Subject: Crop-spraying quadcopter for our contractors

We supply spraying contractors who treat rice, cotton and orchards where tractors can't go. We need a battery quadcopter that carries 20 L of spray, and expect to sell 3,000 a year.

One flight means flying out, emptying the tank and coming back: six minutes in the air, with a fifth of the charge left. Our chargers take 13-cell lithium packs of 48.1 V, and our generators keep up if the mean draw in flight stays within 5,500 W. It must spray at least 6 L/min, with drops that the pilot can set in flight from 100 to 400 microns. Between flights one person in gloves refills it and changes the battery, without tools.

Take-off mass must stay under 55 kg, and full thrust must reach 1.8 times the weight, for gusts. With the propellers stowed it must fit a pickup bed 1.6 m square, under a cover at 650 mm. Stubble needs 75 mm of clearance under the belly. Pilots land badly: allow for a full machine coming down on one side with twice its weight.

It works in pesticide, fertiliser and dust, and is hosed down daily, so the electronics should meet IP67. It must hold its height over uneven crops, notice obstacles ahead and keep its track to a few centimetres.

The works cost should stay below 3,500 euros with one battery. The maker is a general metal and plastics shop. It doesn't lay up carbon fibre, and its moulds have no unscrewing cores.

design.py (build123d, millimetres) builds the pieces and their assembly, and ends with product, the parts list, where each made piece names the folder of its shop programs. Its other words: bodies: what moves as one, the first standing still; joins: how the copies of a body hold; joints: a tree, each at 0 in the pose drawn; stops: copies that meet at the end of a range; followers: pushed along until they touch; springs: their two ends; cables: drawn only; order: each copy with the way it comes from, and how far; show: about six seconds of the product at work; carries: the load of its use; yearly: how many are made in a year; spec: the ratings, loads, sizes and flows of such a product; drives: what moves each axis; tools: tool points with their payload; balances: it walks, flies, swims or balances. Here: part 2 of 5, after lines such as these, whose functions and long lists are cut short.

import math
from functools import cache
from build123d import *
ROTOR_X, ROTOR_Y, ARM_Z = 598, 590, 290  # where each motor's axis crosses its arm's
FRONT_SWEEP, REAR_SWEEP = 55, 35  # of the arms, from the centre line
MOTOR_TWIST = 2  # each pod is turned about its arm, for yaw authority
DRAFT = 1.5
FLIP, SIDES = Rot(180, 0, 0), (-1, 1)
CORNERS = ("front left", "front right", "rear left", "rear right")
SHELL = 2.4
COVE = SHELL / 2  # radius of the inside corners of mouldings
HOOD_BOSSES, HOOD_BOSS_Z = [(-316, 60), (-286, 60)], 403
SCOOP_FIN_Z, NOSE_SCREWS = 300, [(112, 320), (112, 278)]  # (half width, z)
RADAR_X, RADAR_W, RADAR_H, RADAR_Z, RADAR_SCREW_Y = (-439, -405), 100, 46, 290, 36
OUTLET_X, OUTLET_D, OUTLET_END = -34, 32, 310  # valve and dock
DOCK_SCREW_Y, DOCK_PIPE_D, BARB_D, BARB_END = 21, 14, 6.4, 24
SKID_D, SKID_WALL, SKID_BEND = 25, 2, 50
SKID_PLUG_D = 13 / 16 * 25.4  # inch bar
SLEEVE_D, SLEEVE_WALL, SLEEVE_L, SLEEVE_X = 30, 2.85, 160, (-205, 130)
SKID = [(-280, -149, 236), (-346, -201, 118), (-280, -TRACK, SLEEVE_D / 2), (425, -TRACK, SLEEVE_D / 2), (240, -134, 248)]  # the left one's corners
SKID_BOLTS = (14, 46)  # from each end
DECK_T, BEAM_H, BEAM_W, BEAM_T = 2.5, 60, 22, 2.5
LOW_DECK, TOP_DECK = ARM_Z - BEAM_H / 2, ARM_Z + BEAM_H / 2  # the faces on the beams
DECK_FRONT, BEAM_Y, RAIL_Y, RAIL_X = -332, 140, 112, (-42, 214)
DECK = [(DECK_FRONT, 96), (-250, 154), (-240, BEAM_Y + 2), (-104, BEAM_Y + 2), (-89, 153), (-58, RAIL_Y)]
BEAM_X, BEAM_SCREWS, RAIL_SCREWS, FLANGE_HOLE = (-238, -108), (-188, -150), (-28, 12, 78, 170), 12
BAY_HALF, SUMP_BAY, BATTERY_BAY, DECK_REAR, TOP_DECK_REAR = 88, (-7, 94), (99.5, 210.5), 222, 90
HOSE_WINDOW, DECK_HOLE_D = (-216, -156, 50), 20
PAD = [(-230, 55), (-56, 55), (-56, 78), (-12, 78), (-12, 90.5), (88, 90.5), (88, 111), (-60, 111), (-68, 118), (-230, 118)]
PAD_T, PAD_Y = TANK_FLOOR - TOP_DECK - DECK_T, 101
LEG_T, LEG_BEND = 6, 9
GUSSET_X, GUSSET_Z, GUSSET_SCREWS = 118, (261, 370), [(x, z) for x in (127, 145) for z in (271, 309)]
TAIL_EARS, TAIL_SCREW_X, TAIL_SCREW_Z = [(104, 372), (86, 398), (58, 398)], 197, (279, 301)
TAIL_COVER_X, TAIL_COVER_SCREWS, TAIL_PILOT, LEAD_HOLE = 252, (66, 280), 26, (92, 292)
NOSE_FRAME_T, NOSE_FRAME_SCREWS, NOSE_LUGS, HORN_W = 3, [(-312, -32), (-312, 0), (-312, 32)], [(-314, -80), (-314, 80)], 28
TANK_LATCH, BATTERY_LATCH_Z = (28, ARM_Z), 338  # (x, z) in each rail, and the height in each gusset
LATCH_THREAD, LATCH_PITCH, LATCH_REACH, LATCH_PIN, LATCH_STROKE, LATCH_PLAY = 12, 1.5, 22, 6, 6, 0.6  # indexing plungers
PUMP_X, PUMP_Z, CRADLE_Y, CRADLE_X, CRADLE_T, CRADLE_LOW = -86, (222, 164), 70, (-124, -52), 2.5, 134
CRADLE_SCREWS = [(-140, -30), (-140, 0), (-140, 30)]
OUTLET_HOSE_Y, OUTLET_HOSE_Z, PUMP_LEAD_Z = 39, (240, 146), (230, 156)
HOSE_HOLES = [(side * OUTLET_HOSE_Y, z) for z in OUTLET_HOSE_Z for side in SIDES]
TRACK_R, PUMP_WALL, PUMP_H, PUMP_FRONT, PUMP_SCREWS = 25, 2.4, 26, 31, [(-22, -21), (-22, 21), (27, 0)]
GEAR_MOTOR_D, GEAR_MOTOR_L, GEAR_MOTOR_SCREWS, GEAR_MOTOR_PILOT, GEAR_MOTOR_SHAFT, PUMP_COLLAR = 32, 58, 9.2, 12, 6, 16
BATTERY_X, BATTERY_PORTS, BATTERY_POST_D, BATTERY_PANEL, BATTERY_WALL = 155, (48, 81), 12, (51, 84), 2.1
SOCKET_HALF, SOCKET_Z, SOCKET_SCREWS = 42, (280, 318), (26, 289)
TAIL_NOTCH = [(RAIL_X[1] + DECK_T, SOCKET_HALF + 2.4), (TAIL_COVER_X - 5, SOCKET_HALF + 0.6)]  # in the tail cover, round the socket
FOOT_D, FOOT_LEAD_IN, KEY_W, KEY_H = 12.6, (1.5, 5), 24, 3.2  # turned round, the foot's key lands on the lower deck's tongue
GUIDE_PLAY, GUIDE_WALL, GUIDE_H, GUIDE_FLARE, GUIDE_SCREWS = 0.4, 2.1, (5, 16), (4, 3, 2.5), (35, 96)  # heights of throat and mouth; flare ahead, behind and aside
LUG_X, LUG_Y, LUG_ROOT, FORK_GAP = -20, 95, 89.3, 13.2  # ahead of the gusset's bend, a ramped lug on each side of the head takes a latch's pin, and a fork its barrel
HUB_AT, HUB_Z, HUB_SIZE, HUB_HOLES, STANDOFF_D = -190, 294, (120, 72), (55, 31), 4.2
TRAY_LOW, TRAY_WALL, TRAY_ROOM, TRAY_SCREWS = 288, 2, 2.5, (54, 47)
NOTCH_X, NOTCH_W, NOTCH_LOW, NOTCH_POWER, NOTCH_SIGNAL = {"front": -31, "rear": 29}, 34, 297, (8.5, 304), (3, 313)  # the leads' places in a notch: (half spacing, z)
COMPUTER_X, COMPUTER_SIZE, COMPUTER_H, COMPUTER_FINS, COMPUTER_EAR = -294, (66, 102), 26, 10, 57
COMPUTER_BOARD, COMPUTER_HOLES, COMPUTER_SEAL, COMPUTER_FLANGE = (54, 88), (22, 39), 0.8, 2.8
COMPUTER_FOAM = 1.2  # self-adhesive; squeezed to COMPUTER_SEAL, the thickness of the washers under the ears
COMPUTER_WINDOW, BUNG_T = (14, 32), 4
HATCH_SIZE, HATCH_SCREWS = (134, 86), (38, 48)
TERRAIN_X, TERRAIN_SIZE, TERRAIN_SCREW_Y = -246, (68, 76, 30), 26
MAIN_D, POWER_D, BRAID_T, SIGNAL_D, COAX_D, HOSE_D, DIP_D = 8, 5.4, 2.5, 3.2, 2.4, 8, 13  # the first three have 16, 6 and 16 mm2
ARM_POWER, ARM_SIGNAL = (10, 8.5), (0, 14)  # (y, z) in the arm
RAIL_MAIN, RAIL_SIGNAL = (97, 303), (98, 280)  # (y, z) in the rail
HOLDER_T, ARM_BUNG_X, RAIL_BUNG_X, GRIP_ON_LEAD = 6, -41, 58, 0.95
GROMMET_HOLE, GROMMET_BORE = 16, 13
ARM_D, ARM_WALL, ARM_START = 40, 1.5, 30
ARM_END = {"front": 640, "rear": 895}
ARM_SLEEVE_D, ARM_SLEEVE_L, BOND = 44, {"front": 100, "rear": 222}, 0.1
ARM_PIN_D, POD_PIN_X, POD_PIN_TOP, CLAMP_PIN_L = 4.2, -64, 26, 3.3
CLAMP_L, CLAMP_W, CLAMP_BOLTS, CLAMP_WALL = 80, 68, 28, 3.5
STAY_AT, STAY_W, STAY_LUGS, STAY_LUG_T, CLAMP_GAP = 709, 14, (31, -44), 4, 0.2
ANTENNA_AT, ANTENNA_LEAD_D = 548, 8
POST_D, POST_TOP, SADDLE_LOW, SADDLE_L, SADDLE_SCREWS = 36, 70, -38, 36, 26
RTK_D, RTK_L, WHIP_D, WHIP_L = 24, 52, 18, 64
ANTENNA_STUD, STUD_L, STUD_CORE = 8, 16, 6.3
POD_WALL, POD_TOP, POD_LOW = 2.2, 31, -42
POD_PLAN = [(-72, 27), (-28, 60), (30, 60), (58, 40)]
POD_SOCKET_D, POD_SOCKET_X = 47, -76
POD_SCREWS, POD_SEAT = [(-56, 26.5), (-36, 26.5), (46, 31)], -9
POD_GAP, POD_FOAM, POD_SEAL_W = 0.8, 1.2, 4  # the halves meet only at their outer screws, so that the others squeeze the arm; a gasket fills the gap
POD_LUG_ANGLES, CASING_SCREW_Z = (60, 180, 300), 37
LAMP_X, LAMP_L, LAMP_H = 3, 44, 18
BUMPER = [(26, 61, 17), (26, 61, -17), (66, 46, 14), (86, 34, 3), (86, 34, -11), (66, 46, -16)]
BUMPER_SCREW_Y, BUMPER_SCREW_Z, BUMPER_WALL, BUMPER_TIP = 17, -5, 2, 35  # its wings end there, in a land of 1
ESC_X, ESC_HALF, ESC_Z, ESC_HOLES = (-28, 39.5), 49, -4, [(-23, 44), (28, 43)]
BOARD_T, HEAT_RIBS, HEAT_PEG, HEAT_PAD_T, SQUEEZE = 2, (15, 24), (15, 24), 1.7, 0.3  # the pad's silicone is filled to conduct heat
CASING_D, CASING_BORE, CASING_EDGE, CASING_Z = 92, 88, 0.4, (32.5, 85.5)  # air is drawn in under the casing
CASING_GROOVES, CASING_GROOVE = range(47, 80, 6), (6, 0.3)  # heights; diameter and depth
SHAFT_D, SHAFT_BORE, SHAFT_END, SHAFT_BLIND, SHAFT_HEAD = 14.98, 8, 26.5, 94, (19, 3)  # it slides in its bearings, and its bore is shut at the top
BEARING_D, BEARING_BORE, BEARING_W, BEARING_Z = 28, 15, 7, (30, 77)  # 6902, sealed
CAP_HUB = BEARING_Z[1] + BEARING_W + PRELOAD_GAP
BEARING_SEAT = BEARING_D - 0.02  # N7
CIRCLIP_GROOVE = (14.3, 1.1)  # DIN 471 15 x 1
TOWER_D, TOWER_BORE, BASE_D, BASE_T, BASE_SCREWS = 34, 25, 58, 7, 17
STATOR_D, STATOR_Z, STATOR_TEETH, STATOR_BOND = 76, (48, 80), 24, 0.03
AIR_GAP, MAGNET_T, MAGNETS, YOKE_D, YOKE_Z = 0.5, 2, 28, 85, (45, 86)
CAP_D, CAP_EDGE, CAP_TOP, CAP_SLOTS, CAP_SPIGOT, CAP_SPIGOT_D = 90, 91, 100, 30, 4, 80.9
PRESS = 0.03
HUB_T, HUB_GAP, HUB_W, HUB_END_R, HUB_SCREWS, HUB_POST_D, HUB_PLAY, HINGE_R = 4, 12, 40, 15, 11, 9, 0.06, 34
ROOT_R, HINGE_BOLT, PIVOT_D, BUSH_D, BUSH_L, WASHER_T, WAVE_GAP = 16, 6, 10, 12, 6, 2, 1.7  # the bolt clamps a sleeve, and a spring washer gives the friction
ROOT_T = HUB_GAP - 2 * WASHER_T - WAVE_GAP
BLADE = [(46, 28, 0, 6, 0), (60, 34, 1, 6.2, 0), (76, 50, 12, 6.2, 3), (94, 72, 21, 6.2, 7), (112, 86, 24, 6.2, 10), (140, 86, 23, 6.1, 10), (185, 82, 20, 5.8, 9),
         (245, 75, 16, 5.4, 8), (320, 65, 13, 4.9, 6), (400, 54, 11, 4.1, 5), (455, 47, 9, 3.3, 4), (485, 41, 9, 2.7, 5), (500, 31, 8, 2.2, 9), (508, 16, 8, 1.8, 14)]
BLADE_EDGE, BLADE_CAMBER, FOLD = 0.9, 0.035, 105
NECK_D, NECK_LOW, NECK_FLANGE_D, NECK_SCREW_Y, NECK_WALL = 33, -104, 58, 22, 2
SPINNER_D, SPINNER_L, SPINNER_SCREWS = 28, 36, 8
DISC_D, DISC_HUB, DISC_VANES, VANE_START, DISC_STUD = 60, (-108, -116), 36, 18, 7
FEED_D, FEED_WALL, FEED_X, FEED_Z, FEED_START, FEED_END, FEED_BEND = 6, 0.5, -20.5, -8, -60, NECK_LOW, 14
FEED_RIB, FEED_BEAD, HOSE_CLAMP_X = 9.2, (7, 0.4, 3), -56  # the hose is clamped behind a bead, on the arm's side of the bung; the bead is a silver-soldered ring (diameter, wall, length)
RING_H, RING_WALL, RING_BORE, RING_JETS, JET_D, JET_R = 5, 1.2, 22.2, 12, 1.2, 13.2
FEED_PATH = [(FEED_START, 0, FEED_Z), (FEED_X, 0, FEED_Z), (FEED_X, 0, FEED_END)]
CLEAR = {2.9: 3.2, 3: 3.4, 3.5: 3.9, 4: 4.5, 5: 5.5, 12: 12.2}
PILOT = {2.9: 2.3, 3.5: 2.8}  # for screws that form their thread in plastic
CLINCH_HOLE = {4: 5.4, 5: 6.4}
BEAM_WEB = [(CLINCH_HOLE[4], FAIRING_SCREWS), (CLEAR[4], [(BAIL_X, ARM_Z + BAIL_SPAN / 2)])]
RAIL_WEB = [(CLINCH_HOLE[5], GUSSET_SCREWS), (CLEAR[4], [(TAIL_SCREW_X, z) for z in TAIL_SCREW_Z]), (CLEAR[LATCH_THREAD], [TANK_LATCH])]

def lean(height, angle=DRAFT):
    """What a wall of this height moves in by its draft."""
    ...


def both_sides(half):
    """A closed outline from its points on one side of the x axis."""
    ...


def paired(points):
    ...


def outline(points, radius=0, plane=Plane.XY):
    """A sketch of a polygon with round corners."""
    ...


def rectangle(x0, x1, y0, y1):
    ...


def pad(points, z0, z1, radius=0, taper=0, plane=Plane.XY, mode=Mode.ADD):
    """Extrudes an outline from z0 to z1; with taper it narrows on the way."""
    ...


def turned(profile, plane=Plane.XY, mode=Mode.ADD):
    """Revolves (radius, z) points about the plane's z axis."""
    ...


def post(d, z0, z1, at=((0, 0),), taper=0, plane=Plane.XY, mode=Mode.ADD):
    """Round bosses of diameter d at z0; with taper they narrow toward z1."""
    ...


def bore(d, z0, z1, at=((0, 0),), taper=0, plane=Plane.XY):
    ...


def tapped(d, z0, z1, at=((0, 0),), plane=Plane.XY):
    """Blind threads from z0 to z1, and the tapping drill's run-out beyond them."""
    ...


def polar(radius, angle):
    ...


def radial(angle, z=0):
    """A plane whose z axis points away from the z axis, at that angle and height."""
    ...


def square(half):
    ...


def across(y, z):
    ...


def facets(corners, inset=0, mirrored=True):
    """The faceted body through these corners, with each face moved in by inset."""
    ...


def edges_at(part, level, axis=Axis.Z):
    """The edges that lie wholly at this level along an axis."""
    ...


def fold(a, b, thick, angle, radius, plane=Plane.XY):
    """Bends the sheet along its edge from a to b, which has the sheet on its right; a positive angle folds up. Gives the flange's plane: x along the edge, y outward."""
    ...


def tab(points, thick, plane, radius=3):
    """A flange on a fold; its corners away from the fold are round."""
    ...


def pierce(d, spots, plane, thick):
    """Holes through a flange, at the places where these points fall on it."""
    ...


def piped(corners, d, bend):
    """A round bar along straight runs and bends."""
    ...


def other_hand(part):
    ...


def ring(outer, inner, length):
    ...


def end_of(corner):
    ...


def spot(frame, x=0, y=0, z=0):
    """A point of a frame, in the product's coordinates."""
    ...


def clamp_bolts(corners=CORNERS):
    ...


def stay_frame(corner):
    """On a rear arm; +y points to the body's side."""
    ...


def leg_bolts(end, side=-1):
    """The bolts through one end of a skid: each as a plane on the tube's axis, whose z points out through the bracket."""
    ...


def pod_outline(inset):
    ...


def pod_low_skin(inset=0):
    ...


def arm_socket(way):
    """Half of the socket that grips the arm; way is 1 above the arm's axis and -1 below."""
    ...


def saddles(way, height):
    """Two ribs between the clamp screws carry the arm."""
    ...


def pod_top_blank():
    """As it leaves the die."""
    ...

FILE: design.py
def lamp_opening(play):
    x0, x1 = LAMP_X - LAMP_L / 2 + play, LAMP_X + LAMP_L / 2 - play
    return [(x0, POD_GAP + play), (x1, POD_GAP + play), (x1 - 1, LAMP_H - play), (x0 + 1, LAMP_H - play)]


@cache
def make_pod_top():
    with BuildPart() as pod:
        add(pod_top_blank())
        tapped(4, 0, 10, paired(POD_SCREWS))
        bore(4, 15, POD_PIN_TOP, [(POD_PIN_X, 0)])
        for angle in POD_LUG_ANGLES:
            bore(3, CASING_BORE / 2 - 7, CASING_BORE / 2, plane=radial(angle, CASING_SCREW_Z))
    return pod.part


@cache
def pod_low_blank():
    """As it leaves the die."""
    with BuildPart() as room:
        add(pod_low_skin(POD_WALL))
        saddles(-1, -POD_LOW)
        bore(11.5, 0, POD_LOW, paired(POD_SCREWS), -DRAFT)
        bore(6, ESC_Z, POD_LOW, paired(ESC_HOLES), -DRAFT)
        for side in (-1, 1):  # for the bumper's screws
            pad(rectangle(49, 62, side * BUMPER_SCREW_Y - 3.2, side * BUMPER_SCREW_Y + 3.2), 0, POD_LOW, taper=-DRAFT, mode=Mode.SUBTRACT)
        for x in HEAT_RIBS:  # they take the speed controller's heat to the wall
            pad(rectangle(x - 1.5, x + 1.5, -30, 30), ESC_Z - HEAT_PAD_T, POD_LOW, taper=-DRAFT, mode=Mode.SUBTRACT)
    with BuildPart() as pod:
        add(pod_low_skin())
        add(arm_socket(-1))
        add(room.part, mode=Mode.SUBTRACT)
        bore(ARM_D, POD_SOCKET_X, -ARM_START + 1, plane=Plane.YZ)
        bore(7.6, POD_SEAT, POD_LOW, paired(POD_SCREWS), -DRAFT)
        bore(CLEAR[4], 0, POD_SEAT, paired(POD_SCREWS), -2)
        post(2.4, ESC_Z - HEAT_PAD_T, ESC_Z - 0.6, paired([HEAT_PEG]), 3)
        bore(GROMMET_HOLE, POD_LOW + POD_WALL, POD_LOW, taper=-3)
        bore(FEED_D + 1, POD_LOW + POD_WALL, POD_LOW, [(FEED_X, 0)], -3)
        bore(CLEAR[2.9], POD_LOW + POD_WALL, POD_LOW, paired([(0, NECK_SCREW_Y)]), -3)
        bore(ARM_PIN_D, 1 - ARM_D / 2, -ARM_D, [(POD_PIN_X, 0)], -3)  # drains the arm
    return pod.part


@cache
def make_pod_bottom():
    with BuildPart() as pod:
        add(pod_low_blank())
        tapped(3, ESC_Z, ESC_Z - 6, paired(ESC_HOLES))
        bore(3, 47, 59, across(BUMPER_SCREW_Y, BUMPER_SCREW_Z), plane=Plane.YZ)
    return pod.part


@cache
def make_pod_gasket():
    """Lies between the halves; both its ends press on the arm."""
    with BuildPart() as gasket:
        extrude(pod_outline(0) - pod_outline(POD_SEAL_W), POD_FOAM)
        pad(rectangle(POD_SOCKET_X, 0, 0.3 - ARM_D / 2, ARM_D / 2 - 0.3), 0, POD_FOAM, mode=Mode.SUBTRACT)
    return gasket.part


@cache
def make_lamp_window():
    """Fills a notch in the pod's side, and looks toward -z; its flange is bonded to the inside of the wall."""
    with BuildPart() as window:
        pad(lamp_opening(0.15), POD_WALL, 0, taper=1)
        pad(rectangle(LAMP_X - LAMP_L / 2 - 2, LAMP_X + LAMP_L / 2 + 2, POD_GAP + 0.1, LAMP_H - 0.12), POD_WALL, POD_WALL + 1.2)
    return window.part


@cache
def bumper_skin():
    with BuildPart() as skin:
        add(facets(BUMPER))
        pad(both_sides([(0, 62), (BUMPER_TIP, 62), (BUMPER_TIP, POD_PLAN[2][1] - 3.3), (POD_PLAN[3][0], POD_PLAN[3][1] + 0.2)]), -40, 40, mode=Mode.SUBTRACT)
        pad(rectangle(-29, 29, BUMPER_SCREW_Z - 3.6, BUMPER_SCREW_Z + 5), BUMPER[3][0], BUMPER[3][0] - 0.8, 2, 10, Plane.YZ, Mode.SUBTRACT)
    return skin.part


@cache
def make_bumper():
    front, seats = POD_PLAN[3][0], across(BUMPER_SCREW_Y, BUMPER_SCREW_Z)
    with BuildPart() as room:
        add(facets(BUMPER, BUMPER_WALL))
        bore(9, front, 90, seats, -0.7, Plane.YZ)
    with BuildPart() as bumper:
        add(bumper_skin())
        add(room.part, mode=Mode.SUBTRACT)
        bore(6, front + 2.5, 90, seats, -0.7, Plane.YZ)
        bore(CLEAR[3], front, front + 2.5, seats, plane=Plane.YZ)
    return bumper.part


# ================================================================ motors
@cache
def make_motor_casing():
    z0, z1 = CASING_Z
    with BuildPart() as casing:
        post(CASING_D, z0, z1)
        bore(CASING_BORE, z0, z1)
        chamfer(casing.edges().filter_by(GeomType.CIRCLE), CASING_EDGE)
        for z in CASING_GROOVES:
            with Locations((0, 0, z)):
                Torus(CASING_D / 2 + CASING_GROOVE[0] / 2 - CASING_GROOVE[1], CASING_GROOVE[0] / 2, mode=Mode.SUBTRACT)
        for angle in POD_LUG_ANGLES:
            bore(CLEAR[3], 40, 50, plane=radial(angle, CASING_SCREW_Z))
    return casing.part


@cache
def make_motor_base():
    """A flange, a pilot under it, and the tower that carries stator and bearings."""
    z0, top, seat, tower = POD_TOP - POD_WALL, BEARING_Z[1] + BEARING_W, BEARING_SEAT / 2, TOWER_D / 2 - STATOR_BOND
    with BuildPart() as base:
        turned([(seat + 0.5, z0), (TOWER_D / 2 - 0.5, z0), (TOWER_D / 2, z0 + 0.5), (TOWER_D / 2, POD_TOP), (BASE_D / 2, POD_TOP), (BASE_D / 2, POD_TOP + BASE_T), (TOWER_D / 2 + 2, POD_TOP + BASE_T),
                (TOWER_D / 2 + 2, STATOR_Z[0]), (tower, STATOR_Z[0]), (tower, top - 0.5), (tower - 0.5, top), (seat + 0.5, top), (seat, top - 0.5),
                (seat, BEARING_Z[1]), (TOWER_BORE / 2, BEARING_Z[1]), (TOWER_BORE / 2, BEARING_Z[0] + BEARING_W), (seat, BEARING_Z[0] + BEARING_W), (seat, z0 + 0.5)])
        bore(4, POD_TOP, POD_TOP + BASE_T, square(BASE_SCREWS))
    return base.part


@cache
def make_motor_shaft():
    (groove, width), (head, high), r = CIRCLIP_GROOVE, SHAFT_HEAD, SHAFT_D / 2
    with BuildPart() as shaft:
        turned([(SHAFT_BORE / 2, SHAFT_END), (r - 0.5, SHAFT_END), (r, SHAFT_END + 0.5), (r, BEARING_Z[0] - width), (groove / 2, BEARING_Z[0] - width), (groove / 2, BEARING_Z[0]), (r, BEARING_Z[0]),
                (r, CAP_TOP), (head / 2, CAP_TOP), (head / 2, CAP_TOP + high - 0.5), (head / 2 - 0.5, CAP_TOP + high), (0, CAP_TOP + high), (0, SHAFT_BLIND + lean(SHAFT_BORE / 2, 20)), (SHAFT_BORE / 2, SHAFT_BLIND)])
    return shaft.part


def cap_profile(stock=0):
    """Section of the rotor cap: hub, conical web and rim; stock is left where it is machined."""
    hub, rim, spigot, foot = CAP_HUB, YOKE_Z[1], CAP_SPIGOT_D / 2, YOKE_Z[1] - CAP_SPIGOT
    shaft = (SHAFT_D - PRESS) / 2 - stock
    return [(shaft - bool(stock) * 0.4, hub), (10.8, hub), (11.3, CAP_TOP - 3), (21, CAP_TOP - 3), (25.5, 90), (37.5, 89.7), (38, foot), (spigot + stock - bool(stock) * 0.2, foot), (spigot + stock, rim),
            (CAP_D / 2 - 0.15, rim), (CAP_D / 2, CAP_EDGE - 2.8), (CAP_D / 2, CAP_EDGE), (CAP_D / 2 - 2, 92.1), (26, 92.4), (21.5, CAP_TOP), (shaft, CAP_TOP)]


@cache
def cap_blank(stock=0):
    with BuildPart() as cap:
        turned(cap_profile(stock))
        post(7.6, 86.5, CAP_TOP - 2, square(HUB_SCREWS), -2)
        for angle in range(45, 360, 90):  # ribs tie the bosses to the hub
            pad(rectangle(9.6, 15, -2.6, 2.6), 87, CAP_TOP - 2, taper=-2, plane=Plane.XY.rotated((0, 0, angle)))
        bore(HINGE_BOLT + 0.8, 89, 93, paired([(0, HINGE_R)]))  # for the tips of the blade bolts
        for k in range(CAP_SLOTS):  # the slots make a fan of the rim
            pad([(-2.4, 80), (2.4, 80), (2, 89.4), (-2, 89.4)], 36, 47, plane=radial(k * 360 / CAP_SLOTS), mode=Mode.SUBTRACT)
    return cap.part


@cache
def make_rotor_cap():
    with BuildPart() as cap:
        add(cap_blank())
        bore(4, 86, CAP_TOP, square(HUB_SCREWS))
    return cap.part


@cache
def make_stator_core():
    with BuildPart() as core:
        with BuildSketch(Plane.XY.offset(STATOR_Z[0])):
            Circle(STATOR_D / 2)
            with PolarLocations(0, STATOR_TEETH):
                Polygon((24, -1.4), (36.3, -3), (36.9, -1), (39, -1), (39, 1), (36.9, 1), (36.3, 3), (24, 1.4), align=None, mode=Mode.SUBTRACT)
            Circle(TOWER_D / 2, mode=Mode.SUBTRACT)
        extrude(amount=STATOR_Z[1] - STATOR_Z[0])
    return core.part


@cache
def make_stator_winding():
    """A coil on each tooth, joined by the star ring."""
    z0, z1 = STATOR_Z
    with BuildPart() as winding:
        for k in range(STATOR_TEETH):
            plane = radial((k + 0.5) * 360 / STATOR_TEETH)
            extrude(outline(rectangle(-3.1, 3.1, z0 - 4, z1 + 3.5), 2.5, plane.offset(25)), 10.5)
            pad(rectangle(-1.85, 1.85, z0, z1), 25, 35.5, plane=plane, mode=Mode.SUBTRACT)
        turned(rectangle(23, 26, z0 - 3, z0 - 1))
    return winding.part


@cache
def make_magnet_ring():
    inner = STATOR_D / 2 + AIR_GAP
    with BuildPart() as rotor:
        turned(rectangle(inner, YOKE_D / 2, *STATOR_Z))
        for k in range(MAGNETS):
            pad(rectangle(-0.7, 0.7, *STATOR_Z), inner - 1, inner + MAGNET_T - 0.1, plane=radial(k * 360 / MAGNETS), mode=Mode.SUBTRACT)
        turned(rectangle(inner + MAGNET_T, YOKE_D / 2, *YOKE_Z))
    return rotor.part


# ================================================================ propellers; the blades lie along y
def hub_outline():
    with BuildSketch() as plan:
        SlotCenterToCenter(2 * HINGE_R, 2 * HUB_END_R, rotation=90)
        RectangleRounded(HUB_W, 2 * HUB_SCREWS + 12, 6)
        fillet([v for v in plan.vertices() if abs(abs(v.X) - HUB_END_R) < 0.01 and abs(v.Y) < HINGE_R - 1 and abs(v.Y) > 5], 4.5)
    return plan.sketch


@cache
def make_propeller_clamp():
    """Two of these, post to post, hold a pair of blades."""
    with BuildPart() as clamp:
        extrude(hub_outline(), HUB_T)
        post(HUB_POST_D, HUB_T, HUB_T + HUB_GAP / 2, square(HUB_SCREWS))
        bore(SHAFT_HEAD[0] + HUB_PLAY, 0, HUB_T)
        bore(CLEAR[4], 0, HUB_T + HUB_GAP, square(HUB_SCREWS))
        bore(HINGE_BOLT + 0.1, 0, HUB_T, paired([(0, HINGE_R)]))
    return clamp.part

def aerofoil(radius, chord, pitch, thick, sweep, along, side):
    """A point of a blade's section, about the hinge: along runs from the leading edge (0) to the trailing edge (1), side is 1 above, 0 on the camber line and -1 below."""
    on = min(max(along, 0), 1)
    grown = min(max((radius - BLADE[1][0]) / (BLADE[3][0] - BLADE[1][0]), 0), 1)  # the oval neck grows into the wing
    fullness = math.sqrt(on * (1 - on)) * (2 * (1 - grown) + 3.08 * (1 - on) * grown)
    u, v = chord * (along - 0.5) + sweep, BLADE_CAMBER * chord * 4 * on * (1 - on) * min(pitch / 8, 1) + side * (BLADE_EDGE + (thick - BLADE_EDGE) * fullness) / 2
    c, s = polar(1, pitch)
    return Vector(-(u * c + v * s), radius - HINGE_R, v * c - u * s)


def blade_section(row):
    stations = (0, 0.03, 0.1, 0.22, 0.38, 0.55, 0.72, 0.88, 1)
    upper, lower = ([aerofoil(*row, along, side) for along in stations] for side in (1, -1))
    steps = [math.sqrt(along) + along for along in stations]
    return Face(Wire([Edge.make_spline(upper, parameters=steps), Edge.make_line(upper[-1], lower[-1]), Edge.make_spline(lower, parameters=steps), Edge.make_line(lower[0], upper[0])]))


def blade_rows():
    """The sections at close steps, so that the loft runs fair between them."""
    rows = BLADE
    for _ in range(2):
        cuts = [tuple(a + (b - a) * share for a, b in zip(p, q)) for p, q in zip(rows, rows[1:]) for share in (0.25, 0.75)]
        rows = [rows[0], *cuts, rows[-1]]
    return [rows[0], *rows[3:-2:2], rows[-1]]


@cache
def make_clockwise_blade():
    """Points along +y and leads with its +x edge."""
    with BuildPart() as blade:
        loft([blade_section(row) for row in blade_rows()])
        with BuildSketch():
            with Locations((0, 3)):
                SlotCenterToCenter(6, 2 * ROOT_R, rotation=90)
        extrude(amount=ROOT_T / 2, both=True, taper=DRAFT)
        bore(BUSH_D + 0.1, -ROOT_T / 2, ROOT_T / 2)
    return blade.part


@cache
def make_anticlockwise_blade():
    with BuildPart() as blade:
        add(make_clockwise_blade())
        mirror(about=Plane.YZ, mode=Mode.REPLACE)
    return blade.part


# ================================================================ atomisers
@cache
def atomiser_skin(inset=0):
    r, flange = NECK_D / 2 - inset, NECK_FLANGE_D / 2 - inset
    with BuildPart() as skin:
        turned([(0, POD_LOW), (flange, POD_LOW), (flange - 0.2, POD_LOW - 5 + inset / 2), (r + 1, POD_LOW - 20 + inset / 2), (r, NECK_LOW + inset), (0, NECK_LOW + inset)])
        corners = (POD_LOW - 5 + inset / 2, NECK_LOW + inset) if inset else (POD_LOW - 20,)
        fillet([edge for z in corners for edge in edges_at(skin.part, z)], NECK_WALL / 2)
    return skin.part


@cache
def make_atomiser_body():
    """The feed pipe runs down inside a rib."""
    screws = paired([(0, NECK_SCREW_Y)])
    with BuildPart() as rib:
        extrude(feed_lobe(0).moved(Pos(0, 0, NECK_LOW)), POD_LOW - NECK_LOW, taper=-0.6)
    with BuildPart() as room:
        add(atomiser_skin(NECK_WALL))
        bore(6, POD_LOW, POD_LOW - 22, screws, -1)
        fillet(room.edges(Select.NEW) - edges_at(room.part, POD_LOW), NECK_WALL / 3)
        bore(FEED_RIB + 1, POD_LOW, POD_LOW - 22, [(FEED_X, 0)], -1)
    with BuildPart() as body:
        add(atomiser_skin())
        add(rib.part)
        fillet([edge for edge in body.edges(Select.NEW) if NECK_LOW + 1 < edge.center().Z < POD_LOW - 1], NECK_WALL / 2)
        add(room.part, mode=Mode.SUBTRACT)
        bore(PILOT[2.9], POD_LOW, POD_LOW - 8.5, screws, 0.5)
        bore(FEED_D + 0.1, NECK_LOW, POD_LOW, [(FEED_X, 0)], -0.55)
        bore(8.1, NECK_LOW, NECK_LOW + NECK_WALL)
        bore(CLEAR[3], NECK_LOW, NECK_LOW + NECK_WALL, paired([(0, SPINNER_SCREWS)]))
    return body.part


def feed_lobe(inset):
    with BuildSketch() as lobe:
        with Locations((FEED_X + 2, 0)):
            SlotCenterToCenter(4, FEED_RIB - 2 * inset)
    return lobe.sketch


def feed_gallery(inset):
    with BuildSketch() as plan:
        Circle(NECK_D / 2 - inset)
        add(feed_lobe(inset))
        if inset:
            fillet([corner for corner in plan.vertices() if FEED_X + 4 < corner.X < 0], RING_WALL)
        Circle(RING_BORE / 2 + inset, mode=Mode.SUBTRACT)
    return plan.sketch


@cache
def make_feed_ring():
    """Bonded under the neck, it shares the liquid among jets all round the disc's hub."""
    with BuildPart() as gallery:
        extrude(feed_gallery(0), -RING_H, taper=0.6)
        extrude(feed_gallery(RING_WALL), RING_WALL - RING_H, taper=0.6, mode=Mode.SUBTRACT)
        fillet(edges_at(gallery.part, RING_WALL - RING_H), RING_WALL / 2)
        bore(JET_D, -RING_H, 0, [polar(JET_R, (k + 0.5) * 360 / RING_JETS) for k in range(RING_JETS)])
    return gallery.part


@cache
def make_feed_pipe():
    with BuildPart() as pipe:
        add(piped(FEED_PATH, FEED_D, FEED_BEND))
        add(piped(FEED_PATH, FEED_D - 2 * FEED_WALL, FEED_BEND), mode=Mode.SUBTRACT)
    return pipe.part


def make_feed_bead():
    d, wall, length = FEED_BEAD
    return ring(d, d - 2 * wall, length)


@cache
def make_atomiser_disc():
    """A shallow dish; liquid runs out between its vanes, and its hub slings it away from the motor."""
    (top, low), r = DISC_HUB, DISC_D / 2
    with BuildPart() as disc:
        turned([(0, low), (9, low), (r, low + 2.5), (r - 0.1, low + 4), (9, low + 2), (5, low + 2), (4.8, top), (0, top)])
        for k in range(DISC_VANES):
            pad([(VANE_START, low + 2), (r - 0.6, low + 3.4), (r - 0.8, low + 5.4), (VANE_START, low + 3.6)], -0.5, 0.5, plane=Plane((0, 0, 0), (*polar(1, k * 360 / DISC_VANES), 0), (*polar(1, k * 360 / DISC_VANES - 90), 0)))
        extrude(flatted(4.1, 1.55, low), top - low, mode=Mode.SUBTRACT)
    return disc.part


def flatted(d, flat, z):
    """The section of a shaft with one flat."""
    with BuildSketch(Plane.XY.offset(z)) as section:
        Circle(d / 2)
        with Locations((flat, 0)):
            Rectangle(d, d, align=(Align.MIN, Align.CENTER), mode=Mode.SUBTRACT)
    return section.sketch


@cache
def make_atomiser_motor():
    face = NECK_LOW + NECK_WALL
    with BuildPart() as motor:
        post(SPINNER_D, face, face + SPINNER_L)
        chamfer(motor.edges().filter_by(GeomType.CIRCLE), 0.6)
        post(8, face - 1.5, face)
        bore(6.1, face - 1.5, face + 28)
        bore(3, face, face + 5, paired([(0, SPINNER_SCREWS)]))
    return motor.part


@cache
def make_atomiser_spindle():
    top, low = DISC_HUB
    with BuildPart() as spindle:
        post(6, top, NECK_LOW + NECK_WALL + 27.9)
        extrude(flatted(4, 1.5, low), top - low)
        post(4, low - DISC_STUD, low)
        pad(rectangle(1.5, 3, -3, 3), low - DISC_STUD, low, mode=Mode.SUBTRACT)
    return spindle.part


# ================================================================ arms
def arm_pin_planes():
    """The pod's pin holes, twisted against the root's cross hole; rolled over, the tube serves the other hand, and the spare hole is its drain."""
    return [Plane.XY.rotated((angle, 0, 0)) for angle in (MOTOR_TWIST, 180 - MOTOR_TWIST)]


def arm_tube(end):
    with BuildPart() as tube:
        post(ARM_D, -ARM_END[end], -ARM_START, plane=Plane.YZ)
        bore(ARM_D - 2 * ARM_WALL, -ARM_END[end], -ARM_START, plane=Plane.YZ)
        bore(ARM_PIN_D, -ARM_D, ARM_D, [(CLAMP_L / 2 - ARM_END[end], 0)])
        for plane in arm_pin_planes():
            bore(ARM_PIN_D, 0, ARM_D, [(POD_PIN_X, 0)], plane=plane)
        if end == "rear":
            bore(ANTENNA_LEAD_D, -ARM_D, ARM_D, [(-ANTENNA_AT, 0)])
    return tube.part


@cache
def make_arm_bung():
    """Seals the pod from the arm and the hose's joint; it grips each lead and the feed pipe, which enter it by a knife slit."""
    with BuildPart() as bung:
        post(ARM_D - 2 * ARM_WALL + 1, 0, HOLDER_T)
        for d, holes in ((POWER_D, across(*ARM_POWER)), (SIGNAL_D, [ARM_SIGNAL]), (FEED_D, [(0, FEED_Z)])):
            bore(d * GRIP_ON_LEAD, 0, HOLDER_T, holes)
    return bung.part


def root_sleeve(end):
    """Bonded on the arm's root, with a pin through both; the clamp's pins then enter that cross hole."""
    with BuildPart() as sleeve:
        post(ARM_SLEEVE_D, 0, ARM_SLEEVE_L[end], plane=Plane.YZ)
        bore(ARM_D + 2 * BOND, 0, ARM_SLEEVE_L[end], plane=Plane.YZ)
        bore(ARM_PIN_D, -ARM_D, ARM_D, [(CLAMP_L / 2, 0)])
    return sleeve.part


@cache
def make_front_arm():
    return arm_tube("front")


@cache
def make_rear_arm():
    return arm_tube("rear")


@cache
def make_front_root_sleeve():
    return root_sleeve("front")


@cache
def make_rear_root_sleeve():
    return root_sleeve("rear")


@cache
def clamp_blank():
    """Half of an arm's root clamp, as it leaves the die: a ribbed saddle."""
    top, r, half = BEAM_H / 2, ARM_SLEEVE_D / 2, CLAMP_L / 2
    with BuildPart() as clamp:
        post(ARM_SLEEVE_D + 2 * CLAMP_WALL, -half, half, plane=Plane.YZ)
        pad(rectangle(-half, half, -CLAMP_W / 2, CLAMP_W / 2), CLAMP_GAP, CLAMP_GAP + CLAMP_WALL)
        pad(rectangle(-half + 2, half - 2, -2, 2), r, top, taper=2)
        for x in (-CLAMP_BOLTS, CLAMP_BOLTS):
            pad(rectangle(x - 2.4, x + 2.4, -CLAMP_BOLTS, CLAMP_BOLTS), CLAMP_GAP, top, taper=1.5)
        post(11.4, CLAMP_GAP, top, square(CLAMP_BOLTS), 1.5)
        pad(rectangle(-half, half, -CLAMP_W / 2, CLAMP_W / 2), CLAMP_GAP, top, 3, 1.5, mode=Mode.INTERSECT)
        bore(ARM_SLEEVE_D, -half, half, plane=Plane.YZ)
        post(ARM_PIN_D - 0.05, r + 0.5, r - CLAMP_PIN_L, taper=1.5)
        for z0, z1 in ((top / 2, top), (top / 2, CLAMP_GAP)):
            bore(CLEAR[5], z0, z1, square(CLAMP_BOLTS), -2)
    return clamp.part


@cache
def make_arm_clamp():
    with BuildPart() as clamp:
        add(clamp_blank())
    return clamp.part


@cache
def make_stay_half():
    """Half of the band that ties a rear arm to the lower deck; the arm runs along x, the lugs lie on y."""
    r = ARM_SLEEVE_D / 2
    with BuildPart() as band:
        post(ARM_SLEEVE_D + 2 * CLAMP_WALL, -STAY_W, STAY_W, plane=Plane.YZ)
        pad(rectangle(-STAY_W, STAY_W, STAY_LUGS[1] - STAY_W, STAY_LUGS[0] + STAY_W), CLAMP_GAP, CLAMP_GAP + STAY_LUG_T)
        pad(rectangle(-STAY_W / 2, STAY_W / 2, STAY_LUGS[1] - STAY_W / 2, STAY_LUGS[0] + STAY_W / 2), CLAMP_GAP, r + 5, 6, 1.5, mode=Mode.INTERSECT)
        bore(ARM_SLEEVE_D, -STAY_W, STAY_W, plane=Plane.YZ)
        bore(CLEAR[4], CLAMP_GAP, CLAMP_GAP + STAY_LUG_T, [(0, y) for y in STAY_LUGS], -3)
    return band.part


def antenna_saddle(way):
    """Half of the clamp under an antenna, with a boss on each side."""
    with BuildPart() as saddle:
        post(ARM_D + 5.6, -SADDLE_L, SADDLE_L, plane=Plane.YZ)
        pad(rectangle(-SADDLE_L / 2, SADDLE_L / 2, -30, 30), way * CLAMP_GAP, way * 30, taper=1, mode=Mode.INTERSECT)
        post(8, way * CLAMP_GAP, way * (13 if way > 0 else 4), paired([(0, SADDLE_SCREWS)]), 1)
    return saddle.part


def antenna_post_room():
    r, step = POST_D / 2, POST_TOP - 16
    return [(0, 0), (r - 2.8, 0), (r - 3.7, step - 1), (r - 6, step + 2), (r - 6.3, POST_TOP - SHELL), (7.2, POST_TOP - SHELL), (6.9, POST_TOP - STUD_L), (0, POST_TOP - STUD_L)]


@cache
def antenna_post_blank():
    r, step = POST_D / 2, POST_TOP - 16
    with BuildPart() as mast:
        add(antenna_saddle(1))
        turned([(0, 6), (r - 0.5, 6), (r - 1.3, step), (r - 4, step + 3), (r - 4.3, POST_TOP), (0, POST_TOP)])
        fillet(mast.edges(Select.NEW), COVE / 2)
        bore(ARM_D, -SADDLE_L, SADDLE_L, plane=Plane.YZ)
        turned(antenna_post_room(), mode=Mode.SUBTRACT)
        fillet([edge for z in (step - 1, step + 3, POST_TOP - SHELL) for edge in edges_at(mast.part, z)], COVE)
        bore(STUD_CORE, POST_TOP - STUD_L, POST_TOP, taper=-0.6)
        bore(PILOT[3.5], CLAMP_GAP, 10.6, paired([(0, SADDLE_SCREWS)]), 0.5)
    return mast.part


@cache
def make_antenna_post():
    with BuildPart() as mast:
        add(antenna_post_blank())
        bore(ANTENNA_STUD, POST_TOP - STUD_L, POST_TOP)
    return mast.part


@cache
def whip_saddle_blank():
    with BuildPart() as saddle:
        add(antenna_saddle(-1))
        post(WHIP_D - 1.4, -15, SADDLE_LOW, taper=1)
        bore(ARM_D, -SADDLE_L, SADDLE_L, plane=Plane.YZ)
        bore(11, -15, SADDLE_LOW + STUD_L, taper=1)
        bore(STUD_CORE, SADDLE_LOW + STUD_L, SADDLE_LOW, taper=-0.6)
        bore(CLEAR[3.5], -CLAMP_GAP, -4, paired([(0, SADDLE_SCREWS)]), -1)
    return saddle.part


@cache
def make_whip_saddle():
    with BuildPart() as saddle:
        add(whip_saddle_blank())
        bore(ANTENNA_STUD, SADDLE_LOW, SADDLE_LOW + STUD_L)
    return saddle.part


def antenna(d, length):
    with BuildPart() as rod:
        post(d, 0, length)
        fillet(rod.edges().sort_by(Axis.Z)[-1], 3)
        post(ANTENNA_STUD, -STUD_L, 0)
    return rod.part


# ================================================================ centre frame
def channel(x0, x1):
    """A beam along x: its back lies on y = 0 and its flanges point to +y."""
    with BuildPart() as beam:
        pad(rectangle(0, BEAM_W, -BEAM_H / 2, BEAM_H / 2), x0, x1, plane=Plane.YZ)
        pad(rectangle(BEAM_T, BEAM_W, BEAM_T - BEAM_H / 2, BEAM_H / 2 - BEAM_T), x0, x1, plane=Plane.YZ, mode=Mode.SUBTRACT)
    return beam.part


def web_holes(holes):
    """A beam serves on either side, so each hole in its back has its twin."""
    return sorted({(x, way * (z - ARM_Z)) for x, z in holes for way in (-1, 1)})


@cache
def make_side_beam():
    x0, x1 = BEAM_X
    with BuildPart() as beam:
        add(channel(x0, x1))
        pad([(x0, 0), (x1, 0), (x1 - lean(BEAM_W, 90 - REAR_SWEEP), BEAM_W), (x0 + lean(BEAM_W, 90 - FRONT_SWEEP), BEAM_W)], -BEAM_H, BEAM_H, mode=Mode.INTERSECT)
        bore(CLINCH_HOLE[4], -BEAM_H, BEAM_H, [(x, FLANGE_HOLE) for x in BEAM_SCREWS])
        for d, holes in BEAM_WEB:
            bore(d, 0, -BEAM_T, web_holes(holes), plane=Plane.XZ)
    return beam.part


@cache
def make_rail():
    with BuildPart() as rail:
        add(channel(*RAIL_X))
        bore(CLINCH_HOLE[4], -BEAM_H, BEAM_H, [(x, FLANGE_HOLE) for x in RAIL_SCREWS])
        bore(CLEAR[3.5], -BEAM_H, BEAM_H, [(x, RAIL_Y - y) for x, y in around(BATTERY_X, *GUIDE_SCREWS) if y > 0])
        for d, holes in RAIL_WEB:
            bore(d, 0, -BEAM_T, web_holes(holes), plane=Plane.XZ)
    return rail.part


@cache
def make_rail_bung():
    """Wedged between a rail's flanges, it holds the battery leads; +x points away from the rail's back."""
    half = BEAM_H / 2 - BEAM_T + 0.8
    with BuildPart() as bung:
        pad(rectangle(BEAM_T, BEAM_W, -half, half), 0, HOLDER_T, 1.5)
        for d, (y, z) in ((MAIN_D, RAIL_MAIN), (SIGNAL_D, RAIL_SIGNAL)):
            bore(d * GRIP_ON_LEAD, 0, HOLDER_T, [(RAIL_Y - y, z - ARM_Z)])
    return bung.part


def deck_screws(top):
    return paired([(x, BEAM_Y - FLANGE_HOLE) for x in BEAM_SCREWS] + [(x, RAIL_Y - FLANGE_HOLE) for x in RAIL_SCREWS if x < TOP_DECK_REAR or not top])


def around(x, half_x, half_y):
    return paired([(x - half_x, half_y), (x + half_x, half_y)])


def upper_deck_nuts():
    return paired([(COMPUTER_X, COMPUTER_EAR)]) + around(HUB_AT, *HATCH_SCREWS)


@cache
def make_hub_hatch():
    """Under it a straight driver reaches every stud of the hub board."""
    (long, wide), (x, y) = (size / 2 for size in HATCH_SIZE), HATCH_SCREWS
    with BuildPart() as hatch:
        pad(rectangle(-long, long, -wide, wide), 0, DECK_T, 6)
        for side in SIDES:
            pad(rectangle(side * x - 6, side * x + 6, -y - 6, y + 6), 0, DECK_T, 5)
        bore(CLEAR[4], 0, DECK_T, around(0, x, y))
    return hatch.part


def hub_outline_at(grow):
    """The hub board's outline, grown all round."""
    long, wide = (size / 2 + grow for size in HUB_SIZE)
    return rectangle(-long, long, -wide, wide)


@cache
def make_hatch_gasket():
    long, wide = (size / 2 for size in HATCH_SIZE)
    with BuildPart() as gasket:
        pad(rectangle(-long, long, -wide, wide), 0, COMPUTER_FOAM, 6)
        pad(hub_outline_at(TRAY_ROOM), 0, COMPUTER_FOAM, 4, mode=Mode.SUBTRACT)
    return gasket.part


def tray_notches():
    """One for each arm, and one behind for the battery: each as a plane in the wall's middle, whose z points out."""
    long, wide = (size / 2 + TRAY_ROOM + TRAY_WALL / 2 for size in HUB_SIZE)
    return [Plane((NOTCH_X[end_of(corner)], side * wide, 0), (-side, 0, 0), (0, side, 0)) for corner, side in zip(CORNERS, 2 * SIDES)] + [Plane.YZ.offset(long)]


def notch_outline(grow):
    half, draft = NOTCH_W / 2 + grow, lean(TOP_DECK - NOTCH_LOW, 3)
    return [(draft - half, NOTCH_LOW - grow), (half - draft, NOTCH_LOW - grow), (half, TOP_DECK + grow), (-half, TOP_DECK + grow)]


@cache
def hub_tray_skin(inset=0):
    with BuildPart() as skin:
        pad(hub_outline_at(TRAY_ROOM + TRAY_WALL - inset), TOP_DECK, TRAY_LOW + inset, 6 - inset, 1)
    return skin.part


@cache
def make_hub_tray():
    """Screwed and sealed under the upper deck, it shuts the hub board in."""
    screws, posts = around(0, *TRAY_SCREWS), around(0, *HUB_HOLES)
    with BuildPart() as tray:
        add(hub_tray_skin())
        post(6.6, TOP_DECK, TOP_DECK - 9, screws, 1)
        for x, y in screws:
            pad(rectangle(x - 1, x + 1, *sorted((y, y * 0.8))), TOP_DECK, TOP_DECK - 8, taper=1)
        add(hub_tray_skin(TRAY_WALL), mode=Mode.SUBTRACT)
        post(6.6, TRAY_LOW, HUB_Z, posts, 1)
        fillet(edges_at(tray.part, TRAY_LOW + TRAY_WALL), TRAY_WALL / 2)
        post(6.6, TRAY_LOW, TRAY_LOW - 4, posts, 1)
        fillet(tray.faces().filter_by(Plane.XY).sort_by(SortBy.AREA)[-1].inner_wires().edges(), TRAY_WALL / 4)
        bore(PILOT[2.9], HUB_Z, HUB_Z - 8.5, posts, 0.5)
        bore(PILOT[2.9], TOP_DECK, TOP_DECK - 7.6, screws, 0.5)
        for plane in tray_notches():
            pad(notch_outline(0), -TRAY_WALL, TRAY_WALL, plane=plane, mode=Mode.SUBTRACT)
    return tray.part


def tray_bung(d):
    """Fills a notch of the tray; two power leads of diameter d and two signal leads enter it by knife slits."""
    with BuildPart() as bung:
        pad(notch_outline(0.4), 0, BUNG_T, 1)
        for size, place in ((d, NOTCH_POWER), (SIGNAL_D, NOTCH_SIGNAL)):
            bore(size * GRIP_ON_LEAD, 0, BUNG_T, across(*place))
    return bung.part


@cache
def make_tray_side_bung():
    return tray_bung(POWER_D)


@cache
def make_tray_rear_bung():
    return tray_bung(MAIN_D)


def guide_funnel(grow):
    """A throat with its draft, and a flared mouth; the wall thins toward the tail wall."""
    (x, y), (ahead, behind, aside) = (at + FOOT_D / 2 + GUIDE_PLAY + grow for at in BATTERY_PORTS), GUIDE_FLARE
    draft = lean(GUIDE_H[0], 0.6)
    plans = (rectangle(-x, x, -y, y), rectangle(-x - draft, x + draft, -y - draft, y + draft), rectangle(-x - ahead, x + behind - grow / 2, -y - aside, y + aside))
    with BuildPart() as funnel:
        loft([outline(plan, 5 + grow, Plane.XY.offset(LOW_DECK + high)) for plan, high in zip(plans, (0, *GUIDE_H))], ruled=True)
    return funnel.part


@cache
def make_battery_guide():
    """Stands on the lower deck between the rails, about the battery's axis, and leads the pack into its bay."""
    screws, floor, top = around(0, *GUIDE_SCREWS), LOW_DECK + BEAM_T, LOW_DECK + GUIDE_H[1]
    with BuildPart() as guide:
        add(guide_funnel(GUIDE_WALL))
        post(7.6, top, floor, screws, 1)
        for x, y in screws:
            pad(rectangle(x - 1.2, x + 1.2, *sorted((y, y * 0.9))), top, floor, taper=1)
        add(guide_funnel(0), mode=Mode.SUBTRACT)
        bore(PILOT[3.5], floor, top - 2, screws, 0.5)
    return guide.part


@cache
def make_lower_deck():
    z0, reach = LOW_DECK - DECK_T, CLAMP_GAP + STAY_LUG_T + 2 * DECK_T
    with BuildPart() as deck:
        pad(both_sides([*DECK, (DECK_REAR, RAIL_Y)]), z0, LOW_DECK, 4)
        for corner in CORNERS[2:]:  # an ear reaches out to each rear arm's band
            a, b, c, d = (spot(stay_frame(corner), x, y)[:2] for x, y in ((8, reach), (-8, reach), (-12, 100), (12, 100)))
            pad([a, b, c, d], z0, LOW_DECK)
            ear = fold(a, b, DECK_T, -90, DECK_T, Plane.XY.offset(z0))
            tab(rectangle(0, 16, 0, 17), DECK_T, ear)
            pierce(CLEAR[4], [spot(stay_frame(corner), z=STAY_LUGS[1])], ear, DECK_T)
        pad(rectangle(DECK_FRONT - 5, DECK_FRONT + 4, -48, 48), z0, LOW_DECK, 2, mode=Mode.SUBTRACT)  # for the nose frame's bend
        slot = DOCK_PIPE_D / 2 + 1
        pad(both_sides([(OUTLET_X - slot, slot), (SUMP_BAY[0], slot), (SUMP_BAY[0], BAY_HALF), (SUMP_BAY[1], BAY_HALF)]), z0, LOW_DECK, 5, mode=Mode.SUBTRACT)
        pad(rectangle(*BATTERY_BAY, -BAY_HALF, BAY_HALF), z0, LOW_DECK, 5, mode=Mode.SUBTRACT)
        pad(rectangle(BATTERY_X + BATTERY_PANEL[0] + 2 * GUIDE_PLAY, DECK_REAR - 4, -KEY_W / 2 - 3, KEY_W / 2 + 3), z0, LOW_DECK, 2)  # the tongue that refuses a reversed battery
        bore(CLEAR[3.5], z0, LOW_DECK, around(BATTERY_X, *GUIDE_SCREWS))
        pad(rectangle(*HOSE_WINDOW[:2], -HOSE_WINDOW[2], HOSE_WINDOW[2]), z0, LOW_DECK, 8, mode=Mode.SUBTRACT)
        bore(CLEAR[5], z0, LOW_DECK, clamp_bolts())
        bore(CLEAR[4], z0, LOW_DECK, deck_screws(False) + paired([(TERRAIN_X, TERRAIN_SCREW_Y)]))
        bore(CLINCH_HOLE[4], z0, LOW_DECK, NOSE_FRAME_SCREWS + CRADLE_SCREWS + paired([(OUTLET_X, DOCK_SCREW_Y)]))
        bore(DECK_HOLE_D, z0, LOW_DECK, [(TERRAIN_X, 0)])
        bore(10, z0, LOW_DECK, NOSE_LUGS)  # for the driver
    return deck.part


@cache
def make_upper_deck():
    z1, bay = TOP_DECK + DECK_T, RAIL_Y - BEAM_W
    with BuildPart() as deck:
        pad(both_sides([*DECK, (TOP_DECK_REAR, RAIL_Y), (TOP_DECK_REAR, bay), (SUMP_BAY[0] - 2, bay), (SUMP_BAY[0] - 2, 24), (OUTLET_X - 24, 24)]), TOP_DECK, z1, 4)
        pad([(HUB_AT + x, y) for x, y in hub_outline_at(TRAY_ROOM)], TOP_DECK, z1, 4, mode=Mode.SUBTRACT)  # the hub board lifts out here
        bore(CLEAR[2.9], TOP_DECK, z1, around(HUB_AT, *TRAY_SCREWS))
        bore(CLINCH_HOLE[5], TOP_DECK, z1, clamp_bolts())
        bore(CLEAR[4], TOP_DECK, z1, deck_screws(True) + NOSE_LUGS)
        bore(STANDOFF_D, TOP_DECK, z1, around(COMPUTER_X, *COMPUTER_HOLES))
        bore(CLINCH_HOLE[4], TOP_DECK, z1, upper_deck_nuts())
        long, wide = COMPUTER_WINDOW
        pad(rectangle(COMPUTER_X - long, COMPUTER_X + long, -wide, wide), TOP_DECK, z1, 6, mode=Mode.SUBTRACT)
    return deck.part


@cache
def make_tank_pad():
    """Carries one side of the tank, clear of the screws on the deck."""
    with BuildPart() as cushion:
        pad(PAD, 0, PAD_T, 1.5)
        bore(10, 0, PAD_T, clamp_bolts() + deck_screws(True))
    return cushion.part


@cache
def make_nose_frame():
    """Stands before the decks; it carries radar, nose and hood."""
    t, face = NOSE_FRAME_T, Plane.YZ.offset(DECK_FRONT - NOSE_FRAME_T)
    low, top, y = LOW_DECK - DECK_T + t, HOOD_BOSS_Z - 2 * t, HOOD_BOSSES[0][1]
    horn, lug_z = HORN_W / 2, TOP_DECK + DECK_T + 2 * t
    half = [(45, low), (45, low + 5), (124, low + 5), (124, 334), (y + horn, 380), (y + horn, top), (y - horn, top), (y - horn, 384)]
    with BuildPart() as frame:
        pad(half + [(-u, v) for u, v in reversed(half)], 0, t, plane=face)
        foot = fold((45, low), (-45, low), t, 90, t, face)
        tab(rectangle(0, 90, 0, 28), t, foot)
        pierce(CLEAR[4], [(x, y, low) for x, y in NOSE_FRAME_SCREWS], foot, t)
        for side in (-1, 1):
            arm = fold((side * y - horn, top), (side * y + horn, top), t, 90, t, face)
            tab(rectangle(0, HORN_W, 0, 52), t, arm)
            pierce(CLEAR[3.5], [(x, side * y, top) for x, _ in HOOD_BOSSES], arm, t)
        for lug_x, lug_y in NOSE_LUGS:  # they lie on the upper deck
            pad(rectangle(lug_y - 13, lug_y + 13, lug_z - 34, lug_z), 0, t, plane=face, mode=Mode.SUBTRACT)
            lug = fold((lug_y + 10, lug_z), (lug_y - 10, lug_z), t, 90, t, face)
            tab(rectangle(0, 20, 0, 24), t, lug)
            pierce(CLINCH_HOLE[4], [(lug_x, lug_y, lug_z)], lug, t)
        bore(CLINCH_HOLE[4], 0, t, [hole for y, z in NOSE_SCREWS for hole in across(y, z)], plane=face)
        bore(CLEAR[4], 0, t, across(RADAR_SCREW_Y, RADAR_Z), plane=face)
        bore(GROMMET_HOLE, 0, t, [(0, RADAR_Z)], plane=face)
        pad(rectangle(-50, 50, 328, 370), 0, t, 8, plane=face, mode=Mode.SUBTRACT)
    return frame.part


@cache
def make_tail_wall():
    """Closes the rails, carries the battery's socket and guides its head."""
    t, face = DECK_T, Plane.YZ.offset(RAIL_X[1])
    y, z0, z1 = RAIL_Y - BEAM_T - 2 * t, LOW_DECK + 6, TOP_DECK - 6
    half = [(y - 3, LOW_DECK + 0.5), (y - 3, z0), (y, z0), (y, z1), (y - 3, z1), (y - 3, TOP_DECK), (TAIL_EARS[0][0], TOP_DECK + 6), *TAIL_EARS, (TAIL_EARS[-1][0] - 2, SOCKET_Z[1])]
    with BuildPart() as wall:
        pad(half + [(-u, v) for u, v in reversed(half)], 0, t, plane=face)
        for side in (-1, 1):
            lug = fold(*[(side * y, z1), (side * y, z0)][::side], t, -90, t, face)
            tab(rectangle(0, z1 - z0, 0, 23), t, lug)
            pierce(CLINCH_HOLE[4], [(TAIL_SCREW_X, 0, z) for z in TAIL_SCREW_Z], lug, t)
        bore(GROMMET_HOLE, 0, t, across(*LEAD_HOLE), plane=face)
        bore(CLEAR[4], 0, t, across(*SOCKET_SCREWS), plane=face)
        bore(CLEAR[3.5], 0, t, across(*TAIL_COVER_SCREWS), plane=face)
    return wall.part


@cache
def tail_cover_skin(inset=0):
    x0, z0, z1, half = RAIL_X[1] + DECK_T, LOW_DECK + 3, SOCKET_Z[1] + 1, RAIL_Y - 4
    return facets([(x0 - inset, half, z0), (x0 - inset, half, z1), (TAIL_COVER_X - 16, half - 1, z0 + 0.6), (TAIL_COVER_X - 16, half - 1, z1 - 0.6), (TAIL_COVER_X, half - 26, z0 + 8), (TAIL_COVER_X, half - 26, z1 - 1)], inset)

@cache
def make_tail_cover():
    x0, screws = RAIL_X[1] + DECK_T, across(*TAIL_COVER_SCREWS)
    with BuildPart() as room:
        add(tail_cover_skin(SHELL))
        fillet(room.edges() - edges_at(room.part, x0, Axis.X), COVE)
        bore(6.8, x0, TAIL_COVER_X, screws, -0.7, Plane.YZ)
        fillet(room.faces().sort_by(Axis.X)[-1].inner_wires().edges(), COVE / 2)
    with BuildPart() as cover:
        add(tail_cover_skin())
        add(room.part, mode=Mode.SUBTRACT)
        bore(PILOT[3.5], x0, x0 + TAIL_PILOT, screws, 0.5, Plane.YZ)
        bore(3.6, TAIL_COVER_X, x0 + TAIL_PILOT + 2, screws, 1, Plane.YZ)  # cores the bosses out
        pad(both_sides(TAIL_NOTCH), SOCKET_Z[1] - 4, SOCKET_Z[1] + 2, mode=Mode.SUBTRACT)
    return cover.part


# ================================================================ landing gear
@cache
def make_left_skid():
    with BuildPart() as skid:
        add(piped(SKID, SKID_D, SKID_BEND))
        add(piped(SKID, SKID_D - 2 * SKID_WALL, SKID_BEND), mode=Mode.SUBTRACT)
        for plane in leg_bolts("front") + leg_bolts("rear"):
            bore(CLEAR[5], -SKID_D, SKID_D, plane=plane)
    return skid.part


@cache
def make_right_skid():
    return other_hand(make_left_skid())


@cache
def make_skid_plug():
    """Fills a leg's end, so that its bolts do not crush the tube."""
    first, second = SKID_BOLTS
    with BuildPart() as plug:
        post(SKID_PLUG_D, -first, second, plane=Plane.YZ)
        bore(CLEAR[5], -SKID_D, SKID_D, [(0, 0), (second - first, 0)])
    return plug.part


@cache
def make_skid_sleeve():
    return ring(SLEEVE_D, SLEEVE_D - 2 * SLEEVE_WALL, SLEEVE_L)


def wing_outline(wing, end, others):
    """A bracket's wing: down past the lower bolt, and back to its fold through the other corners."""
    bolt = leg_bolts(end)[1]
    return [tuple(wing.to_local_coords(bolt.from_local_coords((13, way * 14, 0))))[:2] for way in (-1, 1)] + others


@cache
def make_left_leg_bracket():
    """Hangs on the front arm's clamp bolts; the skid is bolted inside its wing."""
    top, bolt = LOW_DECK - DECK_T, leg_bolts("front")[0]
    angle, inner = math.degrees(math.acos(bolt.z_dir.Z)), bolt.from_local_coords((0, 0, SKID_D / 2))
    y = inner.Y + (top - LEG_T - inner.Z) / math.tan(math.radians(angle)) + lean(LEG_BEND, angle / 2)
    x0, x1 = -306, -196
    with BuildPart() as bracket:
        pad([(x1, y), (x0, y), (x0, -98), (-268, -47), (-252, -47), (-202, -84)], top - LEG_T, top)
        wing = fold((x1, y), (x0, y), LEG_T, -angle, LEG_BEND, Plane.XY.offset(top - LEG_T))
        tab([(0, 0), (x1 - x0, 0), *sorted(wing_outline(wing, "front", []), reverse=True), (50, 32), (0, 20)], LEG_T, wing, 4)
        pierce(CLEAR[5], [plane.origin for plane in leg_bolts("front")], wing, LEG_T)
        bore(CLEAR[5], top - LEG_T, top, clamp_bolts(CORNERS[:1]))
    return bracket.part


@cache
def make_right_leg_bracket():
    return other_hand(make_left_leg_bracket())


@cache
def make_left_gusset():
    """Bolted to the rail beside the battery; the skid's rear leg is bolted inside its wing."""
    face, bolt, (z0, z1) = Plane.XZ.offset(RAIL_Y), leg_bolts("rear")[0], GUSSET_Z
    angle, inner = math.degrees(math.acos(-bolt.z_dir.Y)), bolt.from_local_coords((0, 0, SKID_D / 2))
    x = inner.X + (inner.Y + RAIL_Y) / math.tan(math.radians(angle)) - lean(LEG_BEND + LEG_T, angle / 2)
    with BuildPart() as gusset:
        pad([(x, z0), (x, z1), (GUSSET_X + 6, z1), (GUSSET_X, z1 - 6), (GUSSET_X, z0)], 0, LEG_T, plane=face)
        wing = fold((x, z1), (x, z0), LEG_T, angle, LEG_BEND, face)
        tab([(0, 0), (z1 - z0, 0), (z1 - z0 + 2, 40), *sorted(wing_outline(wing, "rear", []), reverse=True), (0, 34)], LEG_T, wing, 4)
        pierce(CLEAR[5], [plane.origin for plane in leg_bolts("rear")], wing, LEG_T)
        bore(CLEAR[5], 0, LEG_T, GUSSET_SCREWS, plane=face)
        bore(CLEAR[LATCH_THREAD], 0, LEG_T, [(BATTERY_X + LUG_X, BATTERY_LATCH_Z)], plane=face)
    return gusset.part


@cache
def make_right_gusset():
    return other_hand(make_left_gusset())


# ================================================================ pumps; z runs outward along the shaft, +x toward the ports
@cache
def make_pump_cradle():
    t, (x0, x1) = CRADLE_T, CRADLE_X
    face, y, z1, top = Plane.YZ.offset(x0), CRADLE_Y - 2 * t, PUMP_Z[0] + 24, LOW_DECK - DECK_T - 2 * t
    half = [(y, CRADLE_LOW), (y, z1), (y - 7, z1), (y - 7, top)]
    with BuildPart() as cradle:
        pad(half + [(-u, v) for u, v in reversed(half)], 0, t, plane=face)
        foot = fold((7 - y, top), (y - 7, top), t, -90, t, face)
        tab(rectangle(0, 2 * (y - 7), 0, 22), t, foot)
        pierce(CLEAR[4], [(x, y, top) for x, y in CRADLE_SCREWS], foot, t)
        for side in (-1, 1):
            cheek = fold(*[(side * y, z1), (side * y, CRADLE_LOW)][::side], t, 90, t, face)
            tab(rectangle(0, z1 - CRADLE_LOW, 0, x1 - x0 - 2 * t), t, cheek)
            for z in PUMP_Z:  # each motor slides in from the rear
                pierce(CLEAR[3], [(PUMP_X + u, 0, z + v) for u, v in square(GEAR_MOTOR_SCREWS)], cheek, t)
                pierce(PUMP_COLLAR + 0.3, [(PUMP_X, 0, z)], cheek, t)
                pad(rectangle(PUMP_X, x1, z - GEAR_MOTOR_PILOT / 2 + 1.6, z + GEAR_MOTOR_PILOT / 2 - 1.6), -side * CRADLE_Y, -side * (CRADLE_Y - t), plane=Plane.XZ, mode=Mode.SUBTRACT)
        bore(GROMMET_HOLE, 0, t, HOSE_HOLES, plane=face)
        for z in PUMP_LEAD_Z:
            pad(rectangle(-24, 24, z - 6, z + 6), 0, t, 5, plane=face, mode=Mode.SUBTRACT)
    return cradle.part


def pump_outline(r, front):
    with BuildSketch() as plan:
        Circle(r)
        Polygon((0, -r), (front, -r), (front, r), (0, r), align=None)
    return plan.sketch


@cache
def pump_skin():
    with BuildPart() as skin:
        extrude(pump_outline(TRACK_R + PUMP_WALL + 0.4, PUMP_FRONT).moved(Pos(0, 0, PUMP_H)), -PUMP_H, taper=0.6)
        post(7, PUMP_H, 0, PUMP_SCREWS[:2], 0.6)
    return skin.part
